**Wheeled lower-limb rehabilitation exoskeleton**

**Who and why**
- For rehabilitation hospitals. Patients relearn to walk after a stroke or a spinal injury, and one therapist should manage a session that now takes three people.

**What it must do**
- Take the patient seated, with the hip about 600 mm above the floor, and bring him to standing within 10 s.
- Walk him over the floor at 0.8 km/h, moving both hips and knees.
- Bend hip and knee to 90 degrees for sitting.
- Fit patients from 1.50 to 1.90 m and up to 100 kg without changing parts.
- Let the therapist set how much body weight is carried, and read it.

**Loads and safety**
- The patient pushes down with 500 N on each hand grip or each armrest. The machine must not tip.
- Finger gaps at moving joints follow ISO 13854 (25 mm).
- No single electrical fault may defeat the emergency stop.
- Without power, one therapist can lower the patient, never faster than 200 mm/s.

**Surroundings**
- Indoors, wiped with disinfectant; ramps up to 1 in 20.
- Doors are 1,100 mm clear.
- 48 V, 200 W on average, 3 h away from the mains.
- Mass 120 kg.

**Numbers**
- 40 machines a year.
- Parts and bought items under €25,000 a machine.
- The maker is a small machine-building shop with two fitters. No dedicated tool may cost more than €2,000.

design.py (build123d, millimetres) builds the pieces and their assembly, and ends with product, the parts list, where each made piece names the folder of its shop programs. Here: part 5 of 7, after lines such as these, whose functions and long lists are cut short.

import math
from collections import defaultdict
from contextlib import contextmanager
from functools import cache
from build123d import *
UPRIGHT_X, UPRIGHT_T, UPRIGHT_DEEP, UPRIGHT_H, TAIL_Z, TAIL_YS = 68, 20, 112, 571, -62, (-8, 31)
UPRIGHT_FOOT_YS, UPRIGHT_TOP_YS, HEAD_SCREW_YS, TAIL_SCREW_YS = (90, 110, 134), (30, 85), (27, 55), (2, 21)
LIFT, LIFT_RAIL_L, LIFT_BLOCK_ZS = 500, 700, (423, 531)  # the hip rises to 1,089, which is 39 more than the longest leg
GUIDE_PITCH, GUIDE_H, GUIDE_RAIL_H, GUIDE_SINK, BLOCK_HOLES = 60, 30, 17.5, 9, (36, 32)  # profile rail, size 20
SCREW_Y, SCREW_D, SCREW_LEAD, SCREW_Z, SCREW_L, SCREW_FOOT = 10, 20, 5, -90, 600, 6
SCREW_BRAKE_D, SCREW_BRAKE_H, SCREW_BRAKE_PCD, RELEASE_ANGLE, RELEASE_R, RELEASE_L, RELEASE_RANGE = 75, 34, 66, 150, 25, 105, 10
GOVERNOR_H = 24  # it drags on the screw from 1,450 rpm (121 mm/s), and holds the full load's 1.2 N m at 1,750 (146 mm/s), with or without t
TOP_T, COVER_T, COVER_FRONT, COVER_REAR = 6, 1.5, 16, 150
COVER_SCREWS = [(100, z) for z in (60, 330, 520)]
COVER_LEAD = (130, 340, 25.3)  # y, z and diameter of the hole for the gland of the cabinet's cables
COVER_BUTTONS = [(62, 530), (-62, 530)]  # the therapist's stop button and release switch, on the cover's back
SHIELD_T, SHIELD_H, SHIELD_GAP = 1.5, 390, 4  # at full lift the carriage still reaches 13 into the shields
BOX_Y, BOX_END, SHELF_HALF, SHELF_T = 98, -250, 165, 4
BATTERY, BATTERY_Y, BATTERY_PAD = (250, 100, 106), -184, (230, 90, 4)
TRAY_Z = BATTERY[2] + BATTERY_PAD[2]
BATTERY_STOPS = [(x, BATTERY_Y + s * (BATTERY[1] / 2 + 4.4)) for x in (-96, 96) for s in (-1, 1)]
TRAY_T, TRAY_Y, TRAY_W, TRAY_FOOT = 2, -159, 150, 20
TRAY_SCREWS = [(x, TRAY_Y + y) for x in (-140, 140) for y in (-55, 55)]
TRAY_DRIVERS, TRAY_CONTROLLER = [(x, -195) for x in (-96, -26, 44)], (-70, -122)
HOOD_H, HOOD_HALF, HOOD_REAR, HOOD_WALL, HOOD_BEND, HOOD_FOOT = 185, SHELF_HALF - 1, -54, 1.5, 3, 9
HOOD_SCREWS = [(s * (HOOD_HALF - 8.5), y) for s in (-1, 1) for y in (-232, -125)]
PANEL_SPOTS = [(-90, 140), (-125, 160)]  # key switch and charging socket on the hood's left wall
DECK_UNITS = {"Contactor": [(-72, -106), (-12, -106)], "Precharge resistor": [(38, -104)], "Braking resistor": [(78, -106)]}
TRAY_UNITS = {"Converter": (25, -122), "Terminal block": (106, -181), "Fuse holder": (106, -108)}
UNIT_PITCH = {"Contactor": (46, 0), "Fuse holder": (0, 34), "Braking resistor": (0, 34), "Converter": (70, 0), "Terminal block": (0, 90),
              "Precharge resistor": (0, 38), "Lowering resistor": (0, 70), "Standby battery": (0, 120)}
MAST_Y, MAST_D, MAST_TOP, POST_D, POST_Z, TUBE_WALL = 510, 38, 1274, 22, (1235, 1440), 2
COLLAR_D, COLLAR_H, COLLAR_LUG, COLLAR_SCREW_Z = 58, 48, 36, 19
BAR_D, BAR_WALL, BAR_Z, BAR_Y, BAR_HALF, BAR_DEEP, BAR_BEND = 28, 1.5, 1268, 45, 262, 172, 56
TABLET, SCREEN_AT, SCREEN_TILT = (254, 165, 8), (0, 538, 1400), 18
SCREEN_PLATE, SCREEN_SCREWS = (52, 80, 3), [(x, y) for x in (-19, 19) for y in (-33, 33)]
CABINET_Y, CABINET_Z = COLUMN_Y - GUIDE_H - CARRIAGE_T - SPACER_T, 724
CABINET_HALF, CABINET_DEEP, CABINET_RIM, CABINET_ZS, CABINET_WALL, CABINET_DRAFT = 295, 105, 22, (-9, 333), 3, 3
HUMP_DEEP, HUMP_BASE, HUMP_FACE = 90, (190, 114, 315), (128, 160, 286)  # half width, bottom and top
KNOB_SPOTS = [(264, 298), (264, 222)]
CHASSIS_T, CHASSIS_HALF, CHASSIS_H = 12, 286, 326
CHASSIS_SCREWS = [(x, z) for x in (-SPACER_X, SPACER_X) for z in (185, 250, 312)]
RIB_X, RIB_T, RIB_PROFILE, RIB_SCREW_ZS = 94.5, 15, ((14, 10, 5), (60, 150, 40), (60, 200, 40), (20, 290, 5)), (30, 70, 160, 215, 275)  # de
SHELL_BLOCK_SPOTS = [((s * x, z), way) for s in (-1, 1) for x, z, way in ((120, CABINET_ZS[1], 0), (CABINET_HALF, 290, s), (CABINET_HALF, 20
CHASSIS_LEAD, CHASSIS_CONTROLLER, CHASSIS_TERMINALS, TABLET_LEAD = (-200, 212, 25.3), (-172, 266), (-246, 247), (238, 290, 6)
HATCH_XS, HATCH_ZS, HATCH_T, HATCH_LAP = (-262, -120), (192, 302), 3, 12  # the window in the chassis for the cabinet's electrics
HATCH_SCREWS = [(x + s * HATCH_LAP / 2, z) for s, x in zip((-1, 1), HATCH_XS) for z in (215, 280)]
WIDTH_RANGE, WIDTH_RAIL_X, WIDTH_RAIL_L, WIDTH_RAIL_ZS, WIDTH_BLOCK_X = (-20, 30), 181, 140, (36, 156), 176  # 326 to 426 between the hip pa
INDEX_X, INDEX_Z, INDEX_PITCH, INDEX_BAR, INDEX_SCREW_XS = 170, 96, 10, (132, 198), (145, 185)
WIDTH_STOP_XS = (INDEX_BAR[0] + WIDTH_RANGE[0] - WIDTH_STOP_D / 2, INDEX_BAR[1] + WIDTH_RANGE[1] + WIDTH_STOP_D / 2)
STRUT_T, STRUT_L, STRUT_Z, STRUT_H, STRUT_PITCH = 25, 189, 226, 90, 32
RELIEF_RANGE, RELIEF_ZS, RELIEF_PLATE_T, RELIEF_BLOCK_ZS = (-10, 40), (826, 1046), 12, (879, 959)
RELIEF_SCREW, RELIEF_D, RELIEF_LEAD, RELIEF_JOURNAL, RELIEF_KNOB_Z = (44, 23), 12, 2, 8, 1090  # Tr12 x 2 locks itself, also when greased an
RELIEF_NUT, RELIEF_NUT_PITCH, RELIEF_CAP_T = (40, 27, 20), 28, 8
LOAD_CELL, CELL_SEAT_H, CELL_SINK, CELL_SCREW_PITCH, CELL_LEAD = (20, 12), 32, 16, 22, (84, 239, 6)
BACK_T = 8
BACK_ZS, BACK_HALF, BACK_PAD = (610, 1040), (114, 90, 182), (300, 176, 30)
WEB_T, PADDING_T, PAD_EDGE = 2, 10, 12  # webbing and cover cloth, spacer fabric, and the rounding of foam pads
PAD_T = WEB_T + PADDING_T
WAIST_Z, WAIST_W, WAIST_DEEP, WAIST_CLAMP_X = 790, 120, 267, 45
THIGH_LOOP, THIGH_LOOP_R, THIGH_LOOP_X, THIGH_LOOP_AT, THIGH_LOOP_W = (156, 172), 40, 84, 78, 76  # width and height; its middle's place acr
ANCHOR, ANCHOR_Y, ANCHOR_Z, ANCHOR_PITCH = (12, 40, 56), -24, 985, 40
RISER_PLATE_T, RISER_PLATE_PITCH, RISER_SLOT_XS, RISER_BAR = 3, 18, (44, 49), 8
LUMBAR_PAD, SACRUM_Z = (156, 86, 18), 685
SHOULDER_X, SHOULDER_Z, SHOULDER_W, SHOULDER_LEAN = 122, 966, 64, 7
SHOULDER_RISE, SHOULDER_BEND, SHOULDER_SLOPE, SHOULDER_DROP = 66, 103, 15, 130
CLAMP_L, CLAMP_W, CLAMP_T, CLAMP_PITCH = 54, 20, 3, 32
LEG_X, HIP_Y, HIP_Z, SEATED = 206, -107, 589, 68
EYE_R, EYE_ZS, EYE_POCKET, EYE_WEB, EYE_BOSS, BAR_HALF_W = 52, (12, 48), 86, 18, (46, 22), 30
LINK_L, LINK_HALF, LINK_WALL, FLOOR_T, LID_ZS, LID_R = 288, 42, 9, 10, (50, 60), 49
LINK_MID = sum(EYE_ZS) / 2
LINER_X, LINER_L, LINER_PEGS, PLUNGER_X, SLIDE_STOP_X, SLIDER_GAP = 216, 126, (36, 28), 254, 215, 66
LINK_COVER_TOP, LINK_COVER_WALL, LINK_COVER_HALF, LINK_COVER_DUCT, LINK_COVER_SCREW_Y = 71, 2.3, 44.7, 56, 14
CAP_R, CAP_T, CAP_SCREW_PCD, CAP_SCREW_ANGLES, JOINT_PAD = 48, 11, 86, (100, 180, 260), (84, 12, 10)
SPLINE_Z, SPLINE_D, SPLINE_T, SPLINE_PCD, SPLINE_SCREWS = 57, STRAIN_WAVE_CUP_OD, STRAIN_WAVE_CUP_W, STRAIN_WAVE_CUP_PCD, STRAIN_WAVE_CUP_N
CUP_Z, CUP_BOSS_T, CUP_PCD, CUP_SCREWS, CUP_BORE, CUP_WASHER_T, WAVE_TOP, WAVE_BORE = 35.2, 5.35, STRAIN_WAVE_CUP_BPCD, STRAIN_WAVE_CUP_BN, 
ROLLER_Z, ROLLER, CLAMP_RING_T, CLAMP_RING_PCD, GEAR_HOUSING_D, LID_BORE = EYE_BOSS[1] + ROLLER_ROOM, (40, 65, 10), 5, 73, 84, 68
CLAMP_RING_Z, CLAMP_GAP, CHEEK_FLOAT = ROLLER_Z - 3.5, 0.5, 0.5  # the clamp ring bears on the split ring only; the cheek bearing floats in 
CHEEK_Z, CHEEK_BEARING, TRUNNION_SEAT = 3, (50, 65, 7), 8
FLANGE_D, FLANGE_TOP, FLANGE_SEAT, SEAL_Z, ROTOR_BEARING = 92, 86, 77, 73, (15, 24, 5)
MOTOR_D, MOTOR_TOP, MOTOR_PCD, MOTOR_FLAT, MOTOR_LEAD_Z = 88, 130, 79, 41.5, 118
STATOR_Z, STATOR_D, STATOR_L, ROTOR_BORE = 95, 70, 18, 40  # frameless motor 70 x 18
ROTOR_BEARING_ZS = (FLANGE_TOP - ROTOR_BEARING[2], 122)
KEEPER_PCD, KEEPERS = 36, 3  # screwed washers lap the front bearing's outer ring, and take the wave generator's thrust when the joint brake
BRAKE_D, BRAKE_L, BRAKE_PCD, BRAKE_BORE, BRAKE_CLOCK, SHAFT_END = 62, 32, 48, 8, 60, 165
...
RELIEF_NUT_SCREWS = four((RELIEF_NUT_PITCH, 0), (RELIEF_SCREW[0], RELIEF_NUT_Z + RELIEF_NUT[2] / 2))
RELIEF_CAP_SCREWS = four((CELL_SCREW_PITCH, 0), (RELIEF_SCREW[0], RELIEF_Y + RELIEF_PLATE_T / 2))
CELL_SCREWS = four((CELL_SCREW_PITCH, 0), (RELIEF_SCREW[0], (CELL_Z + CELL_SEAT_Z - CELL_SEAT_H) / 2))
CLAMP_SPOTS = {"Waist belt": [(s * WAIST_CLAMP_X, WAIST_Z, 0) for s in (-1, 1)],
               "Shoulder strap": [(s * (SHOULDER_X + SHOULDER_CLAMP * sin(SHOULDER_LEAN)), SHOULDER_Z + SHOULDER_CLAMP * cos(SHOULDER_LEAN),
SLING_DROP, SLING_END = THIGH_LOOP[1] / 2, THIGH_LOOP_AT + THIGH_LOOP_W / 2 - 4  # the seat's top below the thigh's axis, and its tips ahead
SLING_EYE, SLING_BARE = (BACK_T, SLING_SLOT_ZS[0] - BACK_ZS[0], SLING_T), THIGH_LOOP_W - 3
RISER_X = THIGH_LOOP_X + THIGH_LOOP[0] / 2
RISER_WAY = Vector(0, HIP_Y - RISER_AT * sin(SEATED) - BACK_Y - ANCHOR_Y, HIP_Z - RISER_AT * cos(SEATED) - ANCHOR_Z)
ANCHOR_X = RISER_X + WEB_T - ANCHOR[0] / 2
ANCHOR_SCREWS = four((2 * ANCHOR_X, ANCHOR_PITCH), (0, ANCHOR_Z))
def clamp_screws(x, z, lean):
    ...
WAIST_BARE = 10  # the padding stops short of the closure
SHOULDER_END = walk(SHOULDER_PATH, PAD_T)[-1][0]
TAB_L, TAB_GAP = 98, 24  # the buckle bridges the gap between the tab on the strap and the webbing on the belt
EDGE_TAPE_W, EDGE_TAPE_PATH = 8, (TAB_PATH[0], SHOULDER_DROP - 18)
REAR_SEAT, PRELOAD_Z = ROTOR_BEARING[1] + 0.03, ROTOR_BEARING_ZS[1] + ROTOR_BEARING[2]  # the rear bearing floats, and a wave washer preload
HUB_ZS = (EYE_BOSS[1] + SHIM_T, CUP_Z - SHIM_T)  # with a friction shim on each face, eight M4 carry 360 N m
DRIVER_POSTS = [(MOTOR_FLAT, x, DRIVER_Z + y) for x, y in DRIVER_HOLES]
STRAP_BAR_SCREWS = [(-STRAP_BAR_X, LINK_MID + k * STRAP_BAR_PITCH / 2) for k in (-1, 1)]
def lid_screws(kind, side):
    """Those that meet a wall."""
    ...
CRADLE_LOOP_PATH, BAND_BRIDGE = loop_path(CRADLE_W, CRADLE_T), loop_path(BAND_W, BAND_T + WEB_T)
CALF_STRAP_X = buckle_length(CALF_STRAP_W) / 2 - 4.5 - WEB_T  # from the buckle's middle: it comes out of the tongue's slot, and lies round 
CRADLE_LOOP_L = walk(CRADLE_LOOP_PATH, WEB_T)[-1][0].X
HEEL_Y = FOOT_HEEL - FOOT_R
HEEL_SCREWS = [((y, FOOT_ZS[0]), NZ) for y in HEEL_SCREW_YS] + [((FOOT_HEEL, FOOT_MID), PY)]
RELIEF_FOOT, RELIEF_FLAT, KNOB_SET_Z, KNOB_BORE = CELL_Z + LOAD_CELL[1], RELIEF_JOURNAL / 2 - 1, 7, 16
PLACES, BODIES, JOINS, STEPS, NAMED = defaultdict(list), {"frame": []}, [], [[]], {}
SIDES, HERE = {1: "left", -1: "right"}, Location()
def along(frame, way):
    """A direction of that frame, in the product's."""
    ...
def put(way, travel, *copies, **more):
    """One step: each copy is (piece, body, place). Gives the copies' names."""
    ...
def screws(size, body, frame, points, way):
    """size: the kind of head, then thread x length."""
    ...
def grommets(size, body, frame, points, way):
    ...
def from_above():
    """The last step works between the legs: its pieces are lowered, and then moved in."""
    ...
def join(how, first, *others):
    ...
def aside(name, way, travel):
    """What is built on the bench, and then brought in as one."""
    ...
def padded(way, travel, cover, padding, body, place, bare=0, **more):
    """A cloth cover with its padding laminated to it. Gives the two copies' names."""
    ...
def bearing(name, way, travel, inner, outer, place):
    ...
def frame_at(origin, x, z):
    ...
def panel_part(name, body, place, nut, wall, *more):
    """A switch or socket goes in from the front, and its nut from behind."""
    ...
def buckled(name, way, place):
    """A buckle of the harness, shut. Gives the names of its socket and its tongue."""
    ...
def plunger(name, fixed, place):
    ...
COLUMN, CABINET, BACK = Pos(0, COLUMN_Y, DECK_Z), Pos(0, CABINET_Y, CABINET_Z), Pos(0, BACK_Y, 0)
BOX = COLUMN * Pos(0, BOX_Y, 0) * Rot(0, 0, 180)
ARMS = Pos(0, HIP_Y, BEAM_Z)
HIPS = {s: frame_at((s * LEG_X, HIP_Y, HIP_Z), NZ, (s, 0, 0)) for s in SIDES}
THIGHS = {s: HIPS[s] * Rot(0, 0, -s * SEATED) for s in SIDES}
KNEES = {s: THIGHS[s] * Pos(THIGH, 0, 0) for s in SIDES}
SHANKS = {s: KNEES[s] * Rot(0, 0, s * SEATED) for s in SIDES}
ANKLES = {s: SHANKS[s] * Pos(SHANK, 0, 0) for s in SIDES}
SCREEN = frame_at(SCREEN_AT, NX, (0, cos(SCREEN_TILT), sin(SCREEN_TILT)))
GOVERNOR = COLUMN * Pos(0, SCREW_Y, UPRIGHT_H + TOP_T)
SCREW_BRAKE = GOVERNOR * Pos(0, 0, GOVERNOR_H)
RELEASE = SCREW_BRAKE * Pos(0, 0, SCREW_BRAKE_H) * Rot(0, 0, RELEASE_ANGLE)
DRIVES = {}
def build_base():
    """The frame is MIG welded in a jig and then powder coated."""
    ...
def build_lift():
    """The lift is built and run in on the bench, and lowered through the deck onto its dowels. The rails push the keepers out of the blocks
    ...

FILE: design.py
def build_electrics():
    for name, spots in DECK_UNITS.items():
        put(PZ, 20, *[(name, "frame", BOX * Pos(x, y, 0)) for x, y in spots])
        screws("Cap M4x8", "frame", BOX, on_z(3, [p for c in spots for p in four(UNIT_PITCH[name], c)]), PZ)
    screws("Cap M5x8", "frame", BOX, on_z(0, BATTERY_STOPS), PZ)  # their heads locate the battery
    put(PZ, 120, ("Battery", "frame", BOX * Pos(0, BATTERY_Y, 0)))
    top = TRAY_Z + 8
    with aside("tray", PZ, 130):
        tray = put(None, 0, ("Battery tray", "frame", BOX * laid((TRAY_START, TRAY_Y, 0), PX, PZ)))
        join("press", tray, *put(NZ, 12, *[("Clinch standoff", "frame", BOX * Pos(x, y, TRAY_Z)) for x, y in TRAY_STANDOFFS + TRAY_UNIT_SCREWS]))  # clinched
        join("glue", tray, put(NZ, 20, ("Battery pad", "frame", BOX * Pos(0, BATTERY_Y, BATTERY[2]))))
        put(PZ, 20, *[("Servo board", "frame", BOX * Pos(x, y, top)) for x, y in TRAY_DRIVERS], ("Controller board", "frame", BOX * Pos(*TRAY_CONTROLLER, top)),
            *[(name, "frame", BOX * Pos(x, y, top)) for name, (x, y) in TRAY_UNITS.items()])
        screws("Button M3x6", "frame", BOX, on_z(top + BOARD_T, TRAY_STANDOFFS), PZ)
        screws("Button M3x8", "frame", BOX, on_z(top + 3, TRAY_UNIT_SCREWS), PZ)
    screws("Button M5x10", "frame", BOX, on_z(TRAY_T, TRAY_SCREWS), PZ)
    with aside("hood", PZ, 200):  # TIG welded
        hood = put(None, 0, ("Base hood", "frame", BOX * laid((0, BOX_END, 0), PZ, PY)))
        rear = put(NY, 20, ("Hood rear", "frame", BOX * Pos(0, HOOD_REAR, 0)))
        join("weld", hood, rear)
        for s, side in SIDES.items():
            join("weld", put((s, 0, 0), 20, (f"{side.title()} hood side", "frame", BOX * laid((-s * HOOD_SIDE_X, HOOD_Y, 0), (-s, 0, 0), PZ))), hood, rear)
        for name, place in zip(("Key switch", "Charging socket"), facing(on_x(-HOOD_HALF, PANEL_SPOTS), NX)):
            panel_part(name, "frame", BOX * place, "Panel nut", HOOD_WALL)
    screws("Tapping 3.5x13", "frame", BOX, on_z(-SHELF_T, HOOD_SCREWS), NZ)

def build_mast():
    with aside("mast", PZ, 80):  # TIG welded
        plate = put(None, 0, ("Top plate", "frame", COLUMN * Pos(0, 0, UPRIGHT_H)))
        join("weld", plate, put(PZ, 20, ("Mast", "frame", Pos(0, MAST_Y, MAST_Z))))
        latch = GOVERNOR * Rot(0, 0, RELEASE_ANGLE)
        put(PZ, 20, ("Lever latch", "frame", latch))
        screws("Cap M4x16", "frame", latch, on_z(-TOP_T, LEVER_LATCH_SCREWS), NZ)
    screws("Button M6x20", "frame", COLUMN, [(s * UPRIGHT_X, y, UPRIGHT_H + TOP_T) for s in SIDES for y in UPRIGHT_TOP_YS], PZ)
    grommets("6 deep", "frame", COLUMN, [(*BRAKE_LEAD[:2], UPRIGHT_H + TOP_T)], PZ)
    put(PZ, 90, ("Governor drum", "frame", GOVERNOR), ("Governor rotor", "lift screw", GOVERNOR * Rot(0, 0, -90)))
    NAMED["screw brake"] = put(PZ, 60, ("Screw brake", "frame", SCREW_BRAKE), ("Screw brake disc", "lift screw", SCREW_BRAKE * Rot(0, 0, -90)), ("Release lever", "brake release", RELEASE))
    screws("Cap M4x65", "frame", COLUMN, on_z(UPRIGHT_H + TOP_T + GOVERNOR_H + SCREW_BRAKE_H, SCREW_BRAKE_SCREWS), PZ)
    plunger("lever pin", "frame", latch * frame_at(LEVER_LATCH_PIN, PX, NY))
    with aside("column cover", PY, 170):
        put(None, 0, ("Column cover", "frame", COLUMN * COVER_LAID))
        stop, release = facing(on_y(COVER_REAR + COVER_T, COVER_BUTTONS), PY)
        panel_part("Stop button", "frame", COLUMN * stop, "Panel nut", COVER_T, "Stop button head")
        panel_part("Release switch", "frame", COLUMN * release, "Panel nut", COVER_T)
        panel_part("Loop gland", "frame", COLUMN * frame_at((-OUTER_X - COVER_T, *COVER_LEAD[:2]), NY, NX), "Loop gland nut", COVER_T)
    shields = []
    for s in SIDES:
        screws("Button M4x10", "frame", COLUMN, on_x(s * (OUTER_X + COVER_T), COVER_SCREWS[2:]), (s, 0, 0))
        shields.append(put((s, 0, 0), 120, ("Lift shield", "frame", COLUMN * laid((s * 0.3, SHIELD_Y, SHIELD_H / 2), (s, 0, 0), PY))))
        screws("Button M4x12", "frame", COLUMN, on_x(s * (OUTER_X + COVER_T + SHIELD_T), COVER_SCREWS[:2]), (s, 0, 0))
    join("glue", put(None, 0, ("Shield cap", "frame", COLUMN * Pos(0, 0, SHIELD_H)), path=[[0, 0, 10], [0, -80, 0]]), *shields)
    collar, bar = Pos(0, MAST_Y, BAR_Z), Pos(0, MAST_Y + BAR_Y, BAR_Z)
    put(PZ, 40, ("Mast collar", "frame", collar))
    with aside("screen", PZ, 70):  # TIG welded
        post = put(None, 0, ("Screen post", "frame", Pos(0, MAST_Y, POST_Z[0])))
        join("weld", put(PY, 20, ("Screen gusset", "frame", Pos(*SCREEN_AT))), post, put(PY, 20, ("Screen plate", "frame", SCREEN)))
    join("press", post, put(PZ, 15, ("Post plug", "frame", Pos(0, MAST_Y, POST_Z[1]))))
    screws("Set M6x10", "frame", collar, [(POST_D / 2 + 10, 0, COLLAR_SET_Z)], PX)
    for s in SIDES:
        screws("Set M8x16", "frame", collar, [(s * (POST_D / 2 + 16), 0, COLLAR_KEY_Z)], (s, 0, 0))
    put(along(SCREEN, PZ), 20, ("Tablet holder", "frame", SCREEN * Pos(0, 0, SCREEN_PLATE[2])))
    screws("Tapping 2.9x9.5", "frame", SCREEN, on_z(0, SCREEN_SCREWS), NZ)
    join("rests", put(along(SCREEN, PY), 90, ("Tablet", "frame", SCREEN * Pos(0, TABLET_LOW, SCREEN_PLATE[2] + HOLDER_T))), "Tablet holder-1")
    with aside("push bar", PY, 30):
        halves = [put(None, 0, ("Push bar", "frame", bar)), put(NX, 20, ("Push bar", "frame", bar * Rot(0, 180, 0)))]
        join("weld", *halves)
        join("weld", put(PY, 30, ("Bar cap", "frame", bar)), *halves)  # so the bar can't turn in its seat
        join("glue", put(None, 0, ("Bar foam", "frame", bar * frame_at((-185, BAR_DEEP, 0), PY, PX)), in_place="opened"), *halves)
    screws("Cap M5x30", "frame", bar, [(0, 19, z) for z in (-COLLAR_SCREW_Z, COLLAR_SCREW_Z)], PY)


def build_cabinet():
    strut = CABINET * Pos(0, -CHASSIS_T, STRUT_Z)
    with aside("chassis", NY, 40):
        chassis = put(None, 0, ("Chassis", "carriage", CABINET))
        put(NY, 20, ("Back strut", "carriage", strut))
        screws("Cap M8x30", "carriage", CABINET, [(0, 0, z) for z in STRUT_SCREW_ZS], PY)
        for s, side in SIDES.items():
            put(NY, 20, ("Chassis rib", "carriage", CABINET * Pos(s * RIB_X, -CHASSIS_T, 0)))
            screws("Sunk M8x25", "carriage", CABINET, [(s * RIB_X, 0, z) for z in RIB_SCREW_ZS], PY)
            beds = [CABINET * frame_at((s * WIDTH_RAIL_X, -CHASSIS_T, z), PX, NY) for z in WIDTH_RAIL_ZS]
            put(NY, 20, *[("Width rail", "carriage", bed) for bed in beds])
            for bed in beds:
                screws("Cap M5x20", "carriage", bed, [(x, 0, GUIDE_SINK) for x in guide_holes(WIDTH_RAIL_L)], PZ)
            put((s, 0, 0), 160, *[("Width block", f"{side} arm", bed * Pos(s * (WIDTH_BLOCK_X - WIDTH_RAIL_X), 0, 0)) for bed in beds])
            NAMED[f"{side} width stops"] = put(NY, 20, *[("Width stop", "carriage", CABINET * place) for place in facing([(s * x, 0, INDEX_Z) for x in WIDTH_STOP_XS], NY)])
            join("press", chassis, *NAMED[f"{side} width stops"])
    screws("Cap M8x30", "carriage", CABINET, on_y(-CHASSIS_T, CHASSIS_SCREWS), NY)
    for s, side in SIDES.items():
        arm, turn = f"{side} arm", Rot(0, 90 - 90 * s, 0)
        with aside(f"{side} beam", NY, 50):  # MIG welded
            beam = put(None, 0, ("Side beam", arm, ARMS * Pos(s * BEAM_X, 0, 0)))
            bearers = put(PZ, 20, *[("Armrest bearer", arm, ARMS * Pos(0, y, 0) * Rot(0, 0, 90 - 90 * s)) for y in BEARER_YS])
            join("weld", beam, *bearers, put(PY, 20, ("Beam root", arm, CABINET * Pos(0, ROOT_Y - ROOT_T / 2, 0) * Rot(0, 0, 90 - 90 * s))))
            NAMED[f"{side} sleeve"] = put(PZ, 40, ("Grip sleeve", arm, ARMS * frame_at((s * ARM_X, SLEEVE_YS[0], GRIP_Z), NX, PY)))
            lugs = put(PZ, 30, *[("Nose lug", arm, ARMS * Pos(s * ARM_X, NOSE_SCREWS[0][1], GRIP_Z) * Rot(0, 0, a)) for a in (0, 180)])
            join("weld", NAMED[f"{side} sleeve"], *bearers[:2], *lugs)
            NAMED[f"{side} index bar"] = put(PY, 20, ("Index bar", arm, CABINET * Pos(0, ROOT_Y, INDEX_Z) * turn))
            screws("Cap M5x20", arm, CABINET, [(s * x, ROOT_Y - ROOT_T, INDEX_Z) for x in INDEX_SCREW_XS], NY)
        put(NY, 10, *[("Washer 5", arm, CABINET * place) for place in facing([(s * x, ROOT_Y - ROOT_T, z) for x, z in ROOT_BLOCK_SCREWS], NY)])
        screws("Cap M5x16", arm, CABINET, [(s * x, ROOT_Y - ROOT_T - 1, z) for x, z in ROOT_BLOCK_SCREWS], NY)
        grommets("24 deep", arm, ARMS, [(s * BEAM_X, BEAM_LEAD_Y, 0)], NZ)
        plunger(f"{side} width pin", "carriage", CABINET * frame_at((s * INDEX_X, 0, INDEX_Z), PX, PY))
    with aside("shell", None, 0):
        shell = put(None, 0, ("Cabinet shell", "carriage", CABINET))
        blocks = [CABINET * frame_at((x, -CHASSIS_T, z), (way, 0, not way), NY) for (x, z), (_, way) in zip(SHELL_SCREWS, SHELL_BLOCK_SPOTS)]
        join("glue", shell, *put(PY, 40, *[("Shell block", "carriage", place) for place in blocks]))
        for place in facing(on_y(-CABINET_DEEP, KNOB_SPOTS), NY):
            panel_part("Dial", "carriage", CABINET * place, "Dial nut", CABINET_WALL, "Dial knob")
        grommets("6", "carriage", CABINET, on_y(-CABINET_DEEP, [TABLET_LEAD[:2]]) + on_y(-CABINET_DEEP - HUMP_DEEP, [CELL_LEAD[:2]]), NY)
    STEPS[-1][-1]["path"] = [[0, -CHASSIS_T - STRUT_L - 10, 0], [0, 0, 360]]
    screws("Tapping 3.5x22", "carriage", CABINET, on_y(0, SHELL_SCREWS), PY)
    with aside("hatch", PY, 40):
        spots = shifted(CONTROLLER_HOLES, CHASSIS_CONTROLLER)
        put(None, 0, ("Service hatch", "carriage", CABINET))
        put(NY, 10, *[("Short standoff", "carriage", CABINET * place) for place in facing(on_y(0, spots), NY)])
        put(NY, 20, ("Controller board", "carriage", CABINET * frame_at(on_y(-STANDOFF_L, [CHASSIS_CONTROLLER])[0], PX, NY)))
        screws("Button M3x6", "carriage", CABINET, on_y(-STANDOFF_L - BOARD_T, spots), NY)
        put(NY, 20, ("Terminal block", "carriage", CABINET * frame_at(on_y(0, [CHASSIS_TERMINALS])[0], PX, NY)))
        screws("Button M3x6", "carriage", CABINET, on_y(-3, four(UNIT_PITCH["Terminal block"], CHASSIS_TERMINALS)), NY)
        panel_part("Loop gland", "carriage", CABINET * frame_at(on_y(HATCH_T, [CHASSIS_LEAD[:2]])[0], NX, PY), "Loop gland nut", HATCH_T)
    screws("Button M4x12", "carriage", CABINET, on_y(HATCH_T, HATCH_SCREWS), PY)


def build_relief():
    rear, axis, bed = RELIEF_Y + RELIEF_PLATE_T, BACK * Pos(*RELIEF_SCREW, 0), BACK * frame_at((0, RELIEF_Y, RELIEF_MID), PZ, NY)
    with aside("relief plate", NY, 30):
        put(None, 0, ("Relief plate", "carriage", BACK))
        cup = put(NY, 20, ("Cell seat", "carriage", BACK))
        screws("Cap M6x25", "carriage", BACK, on_y(rear, CELL_SCREWS), PY)
    screws("Sunk M8x30", "carriage", BACK, [(0, RELIEF_Y, CABINET_Z + z) for z in STRUT_SCREW_ZS], NY)
    put(NY, 20, ("Relief rail", "carriage", bed))
    screws("Cap M5x20", "carriage", bed, [(x, 0, GUIDE_SINK) for x in guide_holes(RELIEF_RAIL_L)], PZ)
    for z in RELIEF_BLOCK_ZS:
        put(PZ, RELIEF_RAIL_L, ("Relief block", "harness", bed * Pos(z - RELIEF_MID, 0, 0)))
    join("glue", cup, put(PZ, 30, ("Load cell", "carriage", axis * Pos(0, 0, CELL_Z))))
    NAMED["relief screw"] = put(PZ, 30, ("Relief screw", "relief screw", axis), ("Relief nut", "harness", BACK))
    NAMED["relief stops"] = cup, put(PZ, 80, ("Relief cap", "carriage", BACK))
    screws("Cap M5x20", "carriage", BACK, on_z(RELIEF_ZS[1] + RELIEF_CAP_T, RELIEF_CAP_SCREWS), PZ)
    put(PZ, 30, ("Relief knob", "relief screw", axis * Pos(0, 0, RELIEF_KNOB_Z)))
    screws("Set M5x8", "relief screw", axis, [(RELIEF_FLAT + 8, 0, RELIEF_KNOB_Z + KNOB_SET_Z)], PX)


def build_harness():
    """Five buckles open it wide, and each sets its strap's length; all hang on short sewn loops, simplified.
    The patient's weight lies on 0.05 m2 of seat and thigh loops, and goes straight to the back plate: half by the seat's eye, and half by the two risers, 280 N each."""

    def clamp(piece, y, way, screw):
        for x, z, lean in CLAMP_SPOTS[piece]:
            if piece == "Shoulder strap":  # it hangs on sleeves, through which the screws clamp
                put(way, 15, *[("Harness sleeve", "harness", BACK * place) for place in facing(on_y(y - way[1] * PAD_T, clamp_screws(x, z, lean)), way)])
            put(way, 15, ("Strap clamp", "harness", BACK * frame_at((x, y, z), (cos(lean), 0, sin(lean)), way)))
            screws(screw, "harness", BACK, on_y(y + way[1] * CLAMP_T, clamp_screws(x, z, lean)), way)

    def pad(piece, host, y, z):
        join("glue", host, put(NY, 30, (piece, "harness", BACK * frame_at((0, y, z), PX, NY))))  # hook-and-loop tape

    plate = put(NY, 30, ("Back plate", "harness", BACK))
    screws("Sunk M5x14", "harness", BACK, on_y(0, RELIEF_BLOCK_SCREWS), NY)
    screws("Sunk M5x16", "harness", BACK, on_y(0, RELIEF_NUT_SCREWS), NY)
    put(NY, 20, *[("Sling anchor", "harness", BACK * Pos(s * ANCHOR_X, 0, ANCHOR_Z)) for s in SIDES])
    screws("Sunk M6x20", "harness", BACK, on_y(BACK_T, ANCHOR_SCREWS), PY)
    pad("Back pad", plate, 0, BACK_ZS[1] - BACK_PAD[1] / 2)
    pad("Lumbar pad", plate, 0, SACRUM_Z)
    lap = Pos(-LEG_X, 0, 0) * THIGHS[1]
    place = lap * laid((SLING_END, SLING_DROP, 0), NX, PY)
    sling = put(None, 0, ("Pelvic sling", "harness", place), in_place="threaded")
    join("glue", sling, put(None, 0, ("Sling padding", "harness", place * Pos(SLING_BARE, -PADDING_T, 0)), in_place="opened"))
    belt, padding = padded(None, 0, "Waist belt", "Waist padding", "harness", BACK * laid((1, -WAIST_DEEP, WAIST_Z), PX, PY), WAIST_BARE, in_place="opened")
    clamp("Waist belt", -WEB_T, NY, "Button M5x14")
    pad("Lumbar pad", padding, -PAD_T, WAIST_Z)
    join("sew", belt, *buckled("Belt buckle", NY, BACK * frame_at((-BUCKLE_PART, -WAIST_DEEP, WAIST_Z), PX, NY)))
    straps = []
    for s in SIDES:
        crown = lap * Pos(THIGH_LOOP_AT, -SLING_DROP, s * THIGH_LOOP_X)
        loop, _ = padded(None, 0, "Thigh loop", "Loop padding", "harness", crown * laid((0, 0, 1), PZ, PY), in_place="opened")
        top = BACK * frame_at((s * (RISER_X + WEB_T), ANCHOR_Y, ANCHOR_Z), RISER_WAY, (s, 0, 0))
        put((s, 0, 0), 15, ("Riser plate", "harness", top))
        screws("Button M6x12", "harness", top, on_z(RISER_PLATE_T, four((RISER_PLATE_PITCH, 0))), PZ)
        riser = put(None, 0, ("Sling riser", "harness", top * laid((RISER_WAY.length, 0, -WEB_T), NX, PZ)), in_place="threaded")
        join("sew", loop, sling, riser, *buckled("Sling buckle", along(lap, NY), crown * frame_at((0, 0, s * BUCKLE_PART), (0, 0, -s), NY)))
        place = BACK * laid((s * SHOULDER_X, BACK_T + PAD_T, SHOULDER_Z), (s * sin(SHOULDER_LEAN), 0, cos(SHOULDER_LEAN)), NY)
        straps.append((padded(along(place, PX), 130, "Shoulder strap", "Shoulder padding", "harness", place)[0], place))
    clamp("Shoulder strap", BACK_T + PAD_T, PY, "Button M5x22")
    for strap, place in straps:
        end = place * Pos(SHOULDER_END) * Rot(0, 0, 180 - SHOULDER_SLOPE) * Pos(10 - SHOULDER_DROP, 0, 0) * Rot(180, 0, 0)
        crown = place * Pos(SHOULDER_RISE, 0, 0) * Rot(180, 0, 0)
        tab = put(along(place, PX), 130, ("Shoulder tab", "harness", crown))
        join("sew", strap, *put(along(place, PX), 130, *[("Edge tape", "harness", crown * Pos(0, 0, k * (SHOULDER_W - EDGE_TAPE_W) / 2)) for k in (-1, 1)]))
        webbing = put(NY, 20, ("Shoulder webbing", "harness", end * Pos(TAB_L + TAB_GAP, 0, 0)))
        socket, tongue = buckled("Strap buckle", NY, end * frame_at((TAB_L + TAB_GAP / 2, WEB_T, 0), PX, PY))
        join("sew", tab, strap, socket)
        join("sew", webbing, belt, tongue)


def build_armrest(s):
    side, arm = SIDES[s], f"{SIDES[s]} arm"
    put(NY, 160, ("Hip spreader", arm, ARMS * Pos(s * BEAM_X, 0, BEAM[2])))
    with aside(f"{side} tub", NZ, 190):
        join("glue", put(None, 0, (f"{side.title()} inner tub", arm, ARMS)), put((s, 0, 0), 20, (f"{side.title()} outer tub", arm, ARMS)))
        panel_part("Leg gland", arm, ARMS * frame_at((s * BEAM_X, BEAM_LEAD_Y, TUB_ZS[0]), PX, NZ), "Gland nut", TUB_WALL)
    screws("Cap M4x10", arm, ARMS, [(s * BEAM_X, y, -5) for y in TUB_SCREW_YS], NZ)
    put(NZ, 80, ("Hip bracket", arm, HIPS[s]))
    screws("Cap M10x30", arm, ARMS, [(s * BEAM_X, y, BEAM[2] + HIP_SPREADER[2]) for y in (-HIP_SCREW_Y, HIP_SCREW_Y)], PZ)
    middle = ARMS * Pos(s * ARM_X, 0, 0)
    with aside(f"{side} nose", NY, 170):
        put(None, 0, (f"{side.title()} armrest nose", arm, middle))
        for place in facing(on_z(NOSE_ZS[1], BUTTON_SPOTS), PZ):
            panel_part("Push button", arm, middle * place, "Panel nut", TUB_WALL)
        if s > 0:
            panel_part("Stop button", arm, middle * facing([(NOSE_HALF, *STOP_SPOT)], PX)[0], "Panel nut", TUB_WALL, "Stop button head")
    screws("Button M4x10", arm, middle, on_z(BEAM[1] - 5, NOSE_SCREWS), NZ)
    lid = put(PZ, 20, ("Armrest lid", arm, ARMS * Pos(0, 0, TUB_ZS[1] - LID_T / 2) * Rot(0, 90 - 90 * s, 0)))
    screws("Tapping 2.9x13", arm, ARMS, [(s * x, y, TUB_ZS[1]) for x, y in LID_POSTS], PZ)
    pad = put(PZ, 40, ("Forearm pad", arm, middle * Pos(0, 0, TUB_ZS[1])))
    join("glue", lid, pad)  # hook-and-loop tape: it peels off the lid's screws
    if s < 0:
        join("rests", put(PZ, 20, ("Hand control", arm, middle * Pos(-36, 95, TUB_ZS[1] + ARM_PAD_T))), pad)
    collar = put(NY, 30, ("Grip collar", arm, middle * frame_at((0, SLEEVE_YS[0], GRIP_Z), NX, PY)))
    corner = middle * Pos(0, GRIP_Y, GRIP_Z) * Rot(0, -s * GRIP_LEANS[s], 0)
    with aside(f"{side} grip", NY, STEM_IN):
        stem = put(None, 0, ("Grip stem", arm, corner))
        join("glue", stem, put(along(corner, PZ), 130, ("Grip", arm, corner * Pos(0, 0, STEM_BEND))))
        join("press", stem, put(along(corner, PZ), 20, ("Grip plug", arm, corner * Pos(0, 0, STEM_UP))))
    join("clamp", collar, NAMED[f"{side} sleeve"], stem)  # the grip's reach and lean are set here by hand, and drawn fixed


def build_joint(s, kind, link, upper):
    """A drive on its link lid meets the ring of the upper link from outside; the channel closes the fork from inside.
    Every screw of a drive and link is set in threadlocker, and the faces round the reducer's grease in liquid gasket."""
    side = SIDES[s]
    name = f"{side} {'hip' if kind == 'thigh' else 'knee'}"
    lower, rotor, out, inward = f"{side} {kind}", f"{name} rotor", along(link, PZ), along(link, NZ)
    ring_frame, motor = link * Rot(0, 0, s * SEATED * (1 if kind == "thigh" else -1)), link * Rot(0, 0, s * DRIVE_CLOCK[kind])
    at = lambda z, frame=motor: frame * Pos(0, 0, z)
    with aside(f"{name} drive", out, 45):
        put(None, 0, ("Gear housing", lower, link))
        inner, _ = bearing("Crossed roller", inward, 20, upper, lower, at(ROLLER_Z))  # the clamp ring holds its outer ring
        put(inward, 15, ("Clamp ring", lower, link))
        screws("Sunk M3x12", lower, link, ring(CLAMP_RING_PCD, 6, CLAMP_RING_Z), NZ)
        join("press", inner, put(out, 45, ("Output hub", upper, ring_frame)))  # up to the hub's shoulder, in retaining compound
        put(inward, 10, ("Friction shim", upper, at(EYE_BOSS[1], ring_frame)))
        put(out, 40, ("Friction shim", upper, at(HUB_ZS[1], ring_frame)))
        put(out, 20, ("Link lid", lower, link))
        flexspline = put(out, 40, ("Flexspline", upper, at(SPLINE_Z, ring_frame)))
        put(out, 40, ("Cup washer", upper, at(CUP_Z + CUP_BOSS_T, ring_frame)))
        screws("Cap M4x14", upper, ring_frame, ring(CUP_PCD, CUP_SCREWS, CUP_Z + CUP_BOSS_T + CUP_WASHER_T), PZ)
        put(out, 20, ("Circular spline", lower, at(SPLINE_Z)))
        with aside(f"{name} rotor", out, 25):
            shaft = put(None, 0, ("Rotor shaft", rotor, motor))
            magnets = put(inward, 65, ("Motor rotor", rotor, at(STATOR_Z)))
            join("glue", shaft, magnets, put(out, 10, ("Encoder magnet", rotor, at(SHAFT_END - MAGNET[1]))))
            rears = bearing("Rotor bearing", out, 50, rotor, lower, at(ROTOR_BEARING_ZS[1]))
            with aside(f"{name} flange", inward, 40):  # it is pressed on by its bearing's inner ring, with a sleeve through the seal's seat
                flange = put(None, 0, ("Motor flange", lower, motor))
                fronts = bearing("Rotor bearing", out, 15, rotor, lower, at(ROTOR_BEARING_ZS[0]))
                put(out, 10, *[("End washer", lower, motor * Pos(*spot)) for spot in ring(KEEPER_PCD, KEEPERS, FLANGE_TOP)])
                screws("Button M3x6", lower, motor, ring(KEEPER_PCD, KEEPERS, FLANGE_TOP + 1), PZ)
            join("press", shaft, fronts[0], rears[0])
            join("press", flange, fronts[1], put(inward, 30, ("Shaft seal", lower, at(SEAL_Z))))  # the seal's rubber is 0.2 larger when free
            put(along(motor, PY), 8, ("Wave key", rotor, motor * frame_at((0, WAVE_KEY[3], WAVE_KEY[2]), PZ, PY)))
            wave = put(inward, 20, ("Wave generator", rotor, at(SPLINE_Z)))
            put(inward, 10, ("End washer", rotor, at(SPLINE_Z - 1)))
            screws("Cap M3x8", rotor, motor, [(0, 0, SPLINE_Z - 1)], NZ)
        screws("Cap M4x35", lower, motor, ring(SPLINE_PCD, SPLINE_SCREWS, FLANGE_SEAT), PZ)
        with aside(f"{name} stator", out, 90):  # it slides on over two guide studs in the flange's M4 holes, which keep it off the magnets
            case = put(None, 0, ("Motor housing", lower, motor))
            stator = put(inward, 40, ("Motor stator", lower, at(STATOR_Z)), ("Motor windings", lower, at(STATOR_Z)))[0]
            join("glue", case, stator)
            put(inward, 45, ("Wave washer", lower, at(PRELOAD_Z)))  # grease keeps it in its seat; drawn as a plain ring of its fitted height
        screws("Cap M4x50", lower, motor, ring(MOTOR_PCD, 4, MOTOR_TOP, 45), PZ)
        put(along(motor, PY), 8, ("Brake key", rotor, motor * frame_at((0, BRAKE_KEY[3], BRAKE_KEY[2]), PZ, PY)))
        put(out, 45, ("Brake body", lower, at(MOTOR_TOP) * Rot(0, 0, BRAKE_CLOCK)), ("Brake disc", rotor, at(MOTOR_TOP)))
        top = MOTOR_TOP + BRAKE_L + MOUNT_L
        put(out, 15, ("Encoder mount", lower, at(top - MOUNT_L)))
        screws("Cap M3x40", lower, motor, ring(BRAKE_PCD, 3, top - MOUNT_SINK, BRAKE_CLOCK), PZ)
        put(out, 15, ("Encoder board", lower, at(top + BOARD_T) * Rot(180, 0, 0)))
        screws("Button M3x6", lower, motor, ring(BRAKE_PCD, 3, top + BOARD_T), PZ)
    with aside(f"{name} trunnion", inward, 20):  # its back lies on the press's table, so no force goes through the drive
        trunnion = put(None, 0, ("Trunnion", upper, ring_frame))
        join("press", trunnion, bearing("Cheek bearing", inward, 20, upper, lower, at(CHEEK_Z))[0])
        join("glue", trunnion, put(inward, 10, ("Encoder magnet", upper, at(CHEEK_Z - 1))))
    screws("Cap M4x20", upper, ring_frame, ring(CUP_PCD, CUP_SCREWS, TRUNNION_SEAT), NZ)
    from_above()
    with aside(f"{name} channel", inward, 60):
        put(None, 0, (f"{side.title()} {kind} channel", lower, link))
        put(out, 50, *[("Slide liner", lower, link * Pos(LINER_X, 0, 0) * Rot(0, 0, a)) for a in (0, 180)])
    screws("Cap M4x20", lower, link, on_z(LID_ZS[1], lid_screws(kind, s)), PZ)
    with aside(f"{name} cap", inward, 20):
        cap = put(None, 0, ("Joint cap", lower, link))
        put(out, 15, ("Encoder board", lower, link * Pos(0, 0, -ENCODER_GAP - BOARD_T) * Rot(0, 0, 60)))
        screws("Tapping 2.9x9.5", lower, link, ring(BRAKE_PCD, 3, -ENCODER_GAP, 60), PZ)
    screws("Sunk M3x16", lower, link, polar(CAP_SCREW_PCD, CAP_SCREW_ANGLES, -CAP_T), NZ)
    for piece in ("Joint pad", "Pad rim"):
        join("glue", cap, put(inward, 20, (piece, lower, link * Pos(0, 0, -CAP_T) * Rot(180, 0, 0))))  # hook-and-loop tape
    DRIVES[name] = {"link": link, "motor": motor, "upper": upper, "lower": lower, "by": [stator, magnets], "gears": [wave, flexspline]}

def close_link(s, kind, link):
    """The slider is in: stop screw, plunger, covers and the driver board follow."""
    side = SIDES[s]
    lower, out, motor = f"{side} {kind}", along(link, PZ), link * Rot(0, 0, s * DRIVE_CLOCK[kind])
    NAMED[f"{lower} stop"] = screws("Cap M6x25", lower, link, [(SLIDE_STOP_X, 0, LID_ZS[1])], PZ)
    plunger(f"{lower} pin", lower, link * frame_at((PLUNGER_X, s * LINK_HALF, LINK_MID), PX, (0, s, 0)))
    put(out, 130, (f"{side.title()} link cover", lower, link))
    screws("Button M3x8", lower, link, [(LINK_L, k * LINK_COVER_SCREW_Y, sum(LID_ZS) / 2) for k in (-1, 1)], PX)
    put(out, 110, ("Drive barrel", lower, motor))
    for a in BARREL_SCREW_ANGLES:
        screws("Sunk M3x12", lower, motor, polar(BARREL_DS[0], [a], BARREL_SCREW_Z), (cos(a), sin(a), 0))
    up, top = along(motor, PX), DRIVER_X + BOARD_T
    put(up, 15, *[("Short standoff", lower, motor * place) for place in facing(DRIVER_POSTS, PX)])
    put(up, 20, ("Servo board", lower, motor * frame_at((DRIVER_X, 0, DRIVER_Z), PY, PX)))
    screws("Button M3x6", lower, motor, [(top, y, z) for _, y, z in DRIVER_POSTS[::2]], PX)
    put(up, 10, *[("Long standoff", lower, motor * place) for place in facing([(top, y, z) for _, y, z in DRIVER_POSTS[1::2]], PX)])
    with aside(f"{lower} hood", up, 40):
        put(None, 0, ("Driver hood", lower, motor))
        for gland, (y, z) in zip(("Leg gland", "Leg gland" if kind == "thigh" else "Sole gland"), HOOD_LEADS):
            panel_part(gland, lower, motor * frame_at((HOOD_DEPTH, y, z), (0, y, 0), PX), "Gland nut", BARREL_WALL)
    screws("Button M3x6", lower, motor, [(HOOD_DEPTH, y, z) for _, y, z in DRIVER_POSTS[1::2]], PX)


def build_cuffs(s):
    side = SIDES[s]
    def cradled(kind, link, cuff):
        """A cuff lies on hook-and-loop tape. Its loop is bar-tacked on beforehand, slid over the cradle's end and screwed to it."""
        out = Vector(0, s * sin(CRADLE_LOOP_AT), cos(CRADLE_LOOP_AT))
        start = Vector(CRADLE_XS[kind] - CRADLE_LOOP_L / 2, 0, CUFF_Z) + out * CUFF_R
        join("glue", cradles[kind], cuff)
        join("sew", cuff, put(along(link, (0, s, 0)), 20, ("Cradle loop", f"{side} {kind}", link * laid(start, PX, out))))
        spots = [Vector(CRADLE_XS[kind] + x, 0, CUFF_Z) + out * (WEB_T - CUFF_Z) for x in CRADLE_LOOP_SCREWS]
        put(along(link, out), 10, *[("Loop washer", f"{side} {kind}", link * place) for place in facing(spots, out)])
        screws("Button M5x10", f"{side} {kind}", link, [p + out * 1.2 for p in spots], out)

    cradles = {}
    for kind, link in (("thigh", THIGHS[s]), ("shank", SHANKS[s])):
        cradles[kind] = put(along(link, NZ), 20, ("Cuff cradle", f"{side} {kind}", link * laid((CRADLE_XS[kind], -s * CRADLE_LEG, 0), (0, s, 0), NZ)))
        screws("Sunk M5x16", f"{side} {kind}", link, [(CRADLE_XS[kind] + x, s * y, -CRADLE_T) for x, y in CRADLE_SCREWS], NZ)
    link, thigh, curl = THIGHS[s], f"{side} thigh", THIGH_CUFF_CURL + PAD_T
    place = link * laid((CUFF_XS["thigh"], -s * (THIGH_CUFF_RISE + curl), -CRADLE_T - curl - THIGH_CUFF_TIP), PZ, (0, s, 0))
    cuff, _ = padded(None, 0, f"{side.title()} thigh cuff", f"{side.title()} thigh padding", thigh, place, in_place="opened")
    join("sew", cuff, put(along(link, (0, -s, 0)), 20, ("Cuff tape", thigh, place * Pos(0, -WEB_T, s * (CUFF_XS["thigh"] - CUFF_TAPE_X)))))
    cradled("thigh", link, cuff)
    rise = THIGH_STRAP_PATH[0] + THIGH_STRAP_PATH[1][0] + WEB_T
    strap = put(along(link, (0, -s, 0)), 20, ("Thigh strap", thigh, link * laid((THIGH_STRAP_X, -s * (LINK_HALF + rise), -CRADLE_T), (0, s, 0), PZ)))
    join("sew", strap, cuff, put(along(link, (0, -s, 0)), 20, ("Cuff buckle", thigh, link * frame_at((THIGH_STRAP_X, -s * (LINK_HALF + WEB_T), 30), PZ, (0, -s, 0)))))
    tip, heading = walk(THIGH_CUFF_PATH, PAD_T)[-1]
    flap = place * Pos(tip) * Rot(0, 0, heading) * Pos(-FLAP_STRAP_SEAM, 0, s * (CUFF_XS["thigh"] - THIGH_STRAP_X)) * Rot(180, 0, 0)
    strap = put(along(flap, PY), 20, ("Flap strap", thigh, flap))
    join("sew", strap, cuff, put(along(flap, PY), 20, ("Cuff buckle tongue", thigh, flap * frame_at((FLAP_STRAP_PATH[0] + BUCKLE_PART, 4 * WEB_T, 0), NX, PY))))
    link, shank, band = SHANKS[s], f"{side} shank", f"{side} band"
    front = along(link, (0, -s, 0))

    def arc(x, r, gap, way):  # a strip round the calf, from its outer side toward the rear (1) or the front (-1)
        return link * laid((x, way * s * r * sin(gap), CUFF_Z + r * cos(gap)), (0, way * s * cos(gap), -sin(gap)), (0, -way * s * sin(gap), -cos(gap)))

    def calf_cuff(coming, body, way):
        place = arc(CUFF_XS["shank"], CUFF_R, CALF_CUFF_GAP, way)
        names = padded(coming, 30, "Calf cuff", "Calf padding", body, place)
        join("sew", names[0], *put(coming, 30, *[("Cuff binding", body, place * Pos(0, CUFF_R, k * (CALF_CUFF_W + WEB_T) / 2) * Rot(0, 0, BINDING_END - 90)) for k in (-1, 1)]))
        return names

    rear, padding = calf_cuff(front, shank, 1)
    cradled("shank", link, rear)
    join("sew", padding, put(front, 30, ("Calf liner", shank, arc(CALF_LINER_X, CUFF_R - PAD_T, CALF_LINER_GAP, 1))))
    turn = link * Pos(BAND_X, 0, 0) * Rot(0, 0, 90 - 90 * s)
    put(front, 20, ("Hinge bracket", shank, turn * laid((HINGE_GAP / 2 + HINGE_T, -HINGE_Y - HINGE_LUG_R, sum(HINGE_ZS) / 2), PY, NX)))
    NAMED[f"{side} latch arm"] = put(front, 70, ("Latch arm", shank, turn))
    screws("Cap M5x20", shank, turn, [(0, -LINK_HALF - HINGE_T - LATCH_FOOT, z) for z in HINGE_SCREW_ZS], NY)
    out = Vector(0, -cos(CUFF_BUCKLE_AT), -sin(CUFF_BUCKLE_AT))
    buckle = turn * frame_at(Vector(0, 0, CUFF_Z) + out * CUFF_R, (0, -out.Z, out.Y), out)
    with aside(f"{side} band", front, 40):
        bow = NAMED[band] = put(None, 0, ("Shin band", band, turn * laid((0, -BAND_R * cos(BAND_WRAP), CUFF_Z - BAND_R * sin(BAND_WRAP)), (0, -sin(BAND_WRAP), cos(BAND_WRAP)), (0, -cos(BAND_WRAP), -sin(BAND_WRAP)))))
        NAMED[f"{band} rib"] = put(front, 20, ("Band rib", band, turn * frame_at((0, -BAND_R - BAND_T, HINGE_Z - BAND_RIB_AT), PX, NY)))
        staple = put(along(turn, PY), 20, ("Band staple", band, turn * Pos(0, -BAND_R, STAPLE_Z)))
        join("weld", bow, NAMED[f"{band} rib"], staple)  # TIG welded
        strap = put(None, 0, ("Band strap", band, buckle * laid((-CALF_STRAP_X, 0, BUCKLE_H), NZ, NX)), in_place="threaded")
        put(along(turn, NX), 70, ("Hinge pin", shank, turn * frame_at((-HINGE_GAP / 2, -HINGE_Y, HINGE_Z), PY, PX)))
        cuff, padding = calf_cuff(along(turn, PY), band, -1)
        join("glue", bow, strap)  # hook-and-loop tape
        join("sew", padding, put(along(turn, PY), 30, ("Calf liner", band, arc(CALF_LINER_X, CUFF_R - PAD_T, CALF_LINER_GAP, -1))))
        join("sew", cuff, strap, put(front, 20, ("Band loop", band, link * laid((BAND_X - walk(BAND_BRIDGE, WEB_T)[-1][0].X / 2, -s * CUFF_R, CUFF_Z + BAND_LOOP_W / 2 - 0.5), PX, (0, -s, 0)))))
        join("sew", strap, put(along(buckle, PZ), 20, ("Cuff buckle", band, buckle)))
    strap = put(None, 0, ("Calf strap", shank, buckle * laid((CALF_STRAP_X, 0, BUCKLE_H), NZ, PX)), in_place="threaded")
    join("sew", strap, rear, put(along(buckle, PZ), 20, ("Cuff buckle tongue", shank, buckle)))
    for way in (-1, 1):
        screws("Button M6x12", shank, turn, [(way * (HINGE_GAP / 2 + HINGE_T), -HINGE_Y, HINGE_Z)], (way, 0, 0))
    tip = link * Pos(BAND_X, -s * HINGE_Y, HINGE_Z + KNUCKLE_R + BAND_T)
    NAMED[f"{side} lever"] = put(along(link, PZ), 35, ("Lever stud", f"{band} lock", tip), ("Lever handle", f"{band} lock", tip * frame_at((0, 0, 42), PY, NX)))[0]


def build_leg(s):
    side, knee, ankle = SIDES[s], KNEES[s], ANKLES[s]
    upper, lower, foot = f"{side} thigh slider", f"{side} shank slider", f"{side} foot"
    build_joint(s, "thigh", THIGHS[s], f"{side} arm")
    with aside(upper, along(knee, PX), 240):
        NAMED[upper] = put(None, 0, (f"{side.title()} thigh slider", upper, knee))
        put(along(knee, (0, -s, 0)), 20, ("Strap bar", upper, knee * Pos(-STRAP_BAR_X, -s * (BAR_HALF_W + STRAP_BAR_RISE), LINK_MID) * Rot(0, 0, 90 - 90 * s)))
        screws("Cap M4x16", upper, knee, on_y(-s * (BAR_HALF_W + STRAP_BAR_RISE + STRAP_BAR_D / 2 - 5), STRAP_BAR_SCREWS), (0, -s, 0))
    close_link(s, "thigh", THIGHS[s])
    build_joint(s, "shank", SHANKS[s], upper)
    flipped = ankle * Pos(0, 0, LINK_MID) * Rot(90 - 90 * s, 0, 0) * Pos(0, 0, -LINK_MID)
    with aside(lower, NZ, 220):
        NAMED[lower] = put(None, 0, ("Shank slider", lower, flipped))
        fork = put(NZ, 20, ("Ankle block", lower, ankle))
        screws("Cap M8x25", lower, ankle, [(-30, k * ANKLE_SCREW_Y, LINK_MID) for k in (-1, 1)], PX)
        springs = put(NZ, 90, *[(name, lower, ankle * place) for name, place in zip(ANKLE_SPRINGS, facing([(-h, k * SPRING_Y, LINK_MID) for k, h in zip((-s, s), SHOULDER_HS.values())], NX))])
        with aside(foot, NZ, 50):
            bracket = put(None, 0, ("Foot bracket", foot, flipped))
            for way in (-1, 1):
                join("press", bracket, put(along(ankle, (0, 0, way)), 10, ("Ankle bush", foot, ankle * facing([(0, 0, LINK_MID + way * FOOT_BRACKET_T / 2)], (0, 0, -way))[0])))
            plate = put(NZ, 20, (f"{side.title()} footplate", foot, ankle * Pos(FOOT_X, 0, 0)))
            screws("Sunk M6x16", foot, ankle, on_x(FOOT_X + FOOT_T, FOOT_SCREWS), PX)
            layer = lambda x, t: ankle * Pos(x + t / 2, 0, 0) * Rot(0, 0, 90 - 90 * s) * Pos(-t / 2, 0, 0)
            join("glue", plate, put(NZ, 20, ("Sole", foot, layer(FOOT_X + FOOT_T, SOLE_T))), put(PZ, 20, ("Sole sensor", foot, layer(FOOT_X - 0.3, 0.3) * Pos(0.3, 0, 0))),
                 put(PZ, 20, ("Tread", foot, layer(FOOT_X - TREAD_T, TREAD_T))))
            put(PZ, 50, (f"{side.title()} heel band", foot, ankle * laid((FOOT_X + FOOT_T - HEEL_W / 2, s * (HEEL_Y - HEEL_LEG), FOOT_ZS[0] - HEEL_T), (0, s, 0), PZ)))
            up = Vector(-cos(INSTEP_LEAN), -s * sin(INSTEP_LEAN), 0)
            crown = ankle * laid(Vector(FOOT_X + FOOT_T / 2, s * INSTEP_Y, FOOT_MID) + up * INSTEP_LEG, up, PZ)
            for (y, z), way in HEEL_SCREWS:
                way = (0, s * way[1], way[2])
                screws("Button M4x12", foot, ankle, [Vector(FOOT_X + FOOT_T / 2, s * y, z) + Vector(way) * HEEL_T], way)
            edge = crown * frame_at((-INSTEP_LEG, FOOT_R, 0), PX, PY)
            put(along(edge, PZ), 10, ("Tab spacer", foot, edge))
            put(along(edge, PX), 30, ("Strap tab", foot, edge * Pos(0, 0, WEB_T)))
            screws("Button M4x12", foot, edge, [(0, 0, WEB_T + STRAP_TAB_T)], PZ)
            strap = put(None, 0, ("Instep strap", foot, crown * Rot(0, 0, INSTEP_START) * laid((FOOT_R, 0, 0), PY, PX)), in_place="threaded")
            join("sew", strap, put(along(crown, PX), 20, ("Ratchet buckle", foot, crown)))  # by an eye round its base
            put(None, 0, (f"{side.title()} ladder strap", foot, crown), in_place="threaded")
            edge = crown * frame_at((-INSTEP_LEG, -LADDER_R - LADDER_T, 0), PX, NY)
            put(along(edge, PZ), 10, ("Strap washer", foot, edge))
            screws("Button M4x16", foot, edge, [(0, 0, 1)], PZ)
            join("sew", strap, put(None, 0, ("Instep pad", foot, crown * Pos(-INSTEP_PAD_PATH[0], -FOOT_R, 0)), in_place="opened"))
        put(along(ankle, PZ), 60, ("Ankle pin", lower, ankle))
        screws("Sunk M4x14", lower, ankle, ring(ANKLE_CAP_PCD, 4, ANKLE_ZS[1] + ANKLE_CAP[1], 45), PZ)
    NAMED[f"{side} ankle"] = (fork, bracket, springs)
    close_link(s, "shank", SHANKS[s])
    build_cuffs(s)


@cache
def build():
    build_base()
    build_lift()
    build_mast()
    build_electrics()
    build_cabinet()
    for s in SIDES:
        build_armrest(s)
        build_leg(s)
    build_relief()
    build_harness()


# ---- The product
STEEL, ALU, HARD_ALU, SHEET_ALU = "mild steel S235", "aluminium 6061-T6", "aluminium 7075-T6", "aluminium 5052-H32"
INOX, TURNED_INOX, SPRING_STEEL, STRONG_STEEL = "stainless steel 304", "stainless steel 303", "spring steel", "structural steel S355"
NYLON, ABS, FOAM, FABRIC, RUBBER, FR4 = "PA12", "ABS", "foam", "fabric", "rubber", "FR4"
WHITE, WHITE_PLASTIC, GREY, BLACK, GREEN = "#f4f4f0 paint", "#f4f4f0 plastic", "#4b4e54 paint", "black plastic", "green"
SILVER, BLACK_ALU, BRIGHT, ZINC = "aluminium", "black paint", "stainless steel", "zinc steel"
VINYL, CLOTH, GREY_CLOTH, BLACK_RUBBER = "#3a3b3f rubber", "#1b1b1d fabric", "#3b3a3c fabric", "black rubber"
HUB_MOTOR = "hub servo motor 200 x 52, 48 V 350 W, 12 N m, with Hall sensors and spring brake"
CASTOR, STOP_BUTTON, DIAL = "medical twin-wheel castor 125, M12 stem, brake, 110 kg", "emergency stop button 16 mm, 33 mm head, twist release, 2 NC", "rotary encoder 5 V, open collector, with knob 36"
LIFT_GUIDE, WIDTH_GUIDE, RELIEF_GUIDE = (f"profile rail and carriage 20, standard, {length} long, 17.8 kN" for length in (LIFT_RAIL_L, WIDTH_RAIL_L, RELIEF_RAIL_L))
LEAD_SCREW = "trapezoidal lead screw Tr12 x 2, ends machined, with bronze nut in an aluminium block, 4 kN"
BALL_SCREW, SERVO = f"ball screw and nut 20 x 5, with safety nut, thread {SCREW_L} long, 15.2 kN", "servo motor 60, 48 V 400 W, 1.27 N m, 3000 rpm, with 5 V RS-485 encoder"
LIFT_BRAKE = "enclosed spring-applied brake 4 N m, 24 V 12 W, bore 12, 75 x 34, with hand release"
LIFT_GOVERNOR = "enclosed centrifugal brake, bore 12, 75 x 24, engages at 1450 rpm, 1.2 N m at 1750 rpm"
REDUCER, JOINT_MOTOR = "strain wave reducer, cup component set 25, 100 to 1, 67 N m", "frameless torque motor 70 x 18, bore 40, 1.25 N m, Hall sensors"
CROSSED_ROLLER, BRAKE = "crossed roller bearing 40 x 65 x 10, sealed, split outer ring, 10.6 kN", "spring-applied brake 2 N m, 24 V 11 W, bore 8, 62 x 32, flange"
PLUNGER, RATCHET, LEVER = "index plunger M12x1.5, short thread, pin 6, travel 6, with lock-out", "ratchet buckle with release lever for a 20 mm ladder strap, webbing slot 22, 0.8 kN", "clamping lever M6 x 32"
CUFF_BUCKLE, SLING_BUCKLE = "adjustable quick-release buckle 38 mm, 2.2 kN", "adjustable harness buckle 38 mm, 2.2 kN"
LADDER = "ladder strap 20 x 290 with steel-bushed eye, 0.8 kN"
BELT_BUCKLE, STRAP_BUCKLE = "adjustable side-release buckle 50 mm, 1.8 kN", "adjustable side-release buckle 25 mm, 0.9 kN"
STANDARDS = {"Cap": "ISO4762", "Button": "ISO7380", "Sunk": "ISO10642", "Set": "ISO4026", "Hex": "ISO4017", "Tapping": "TAPPING"}
LIFT_SPEED, JOINT_SPEED = 110, 144  # 3,000 rpm give the lift 113 mm/s; 2,400 rpm give hip and knee 144 degrees a second


def made(name, material, finish):
    return {"folder": name.lower().replace(" ", "_"), "material": material, "finish": finish}


def bought(what, material, finish, grams, threads=None):
    return {"bought": what, "material": material, "finish": finish, "grams": grams, **({"threads": threads} if threads else {})}


def male(d, pitch, z0, z1):
    return [{"male": True, "d": d, "pitch": pitch, "from": [0, 0, z0], "to": [0, 0, z1]}]


def female(d, pitch, points, way, depth):
    return [{"male": False, "d": d, "pitch": pitch, "from": list(p), "to": list(Vector(p) + Vector(way) * depth)} for p in points]
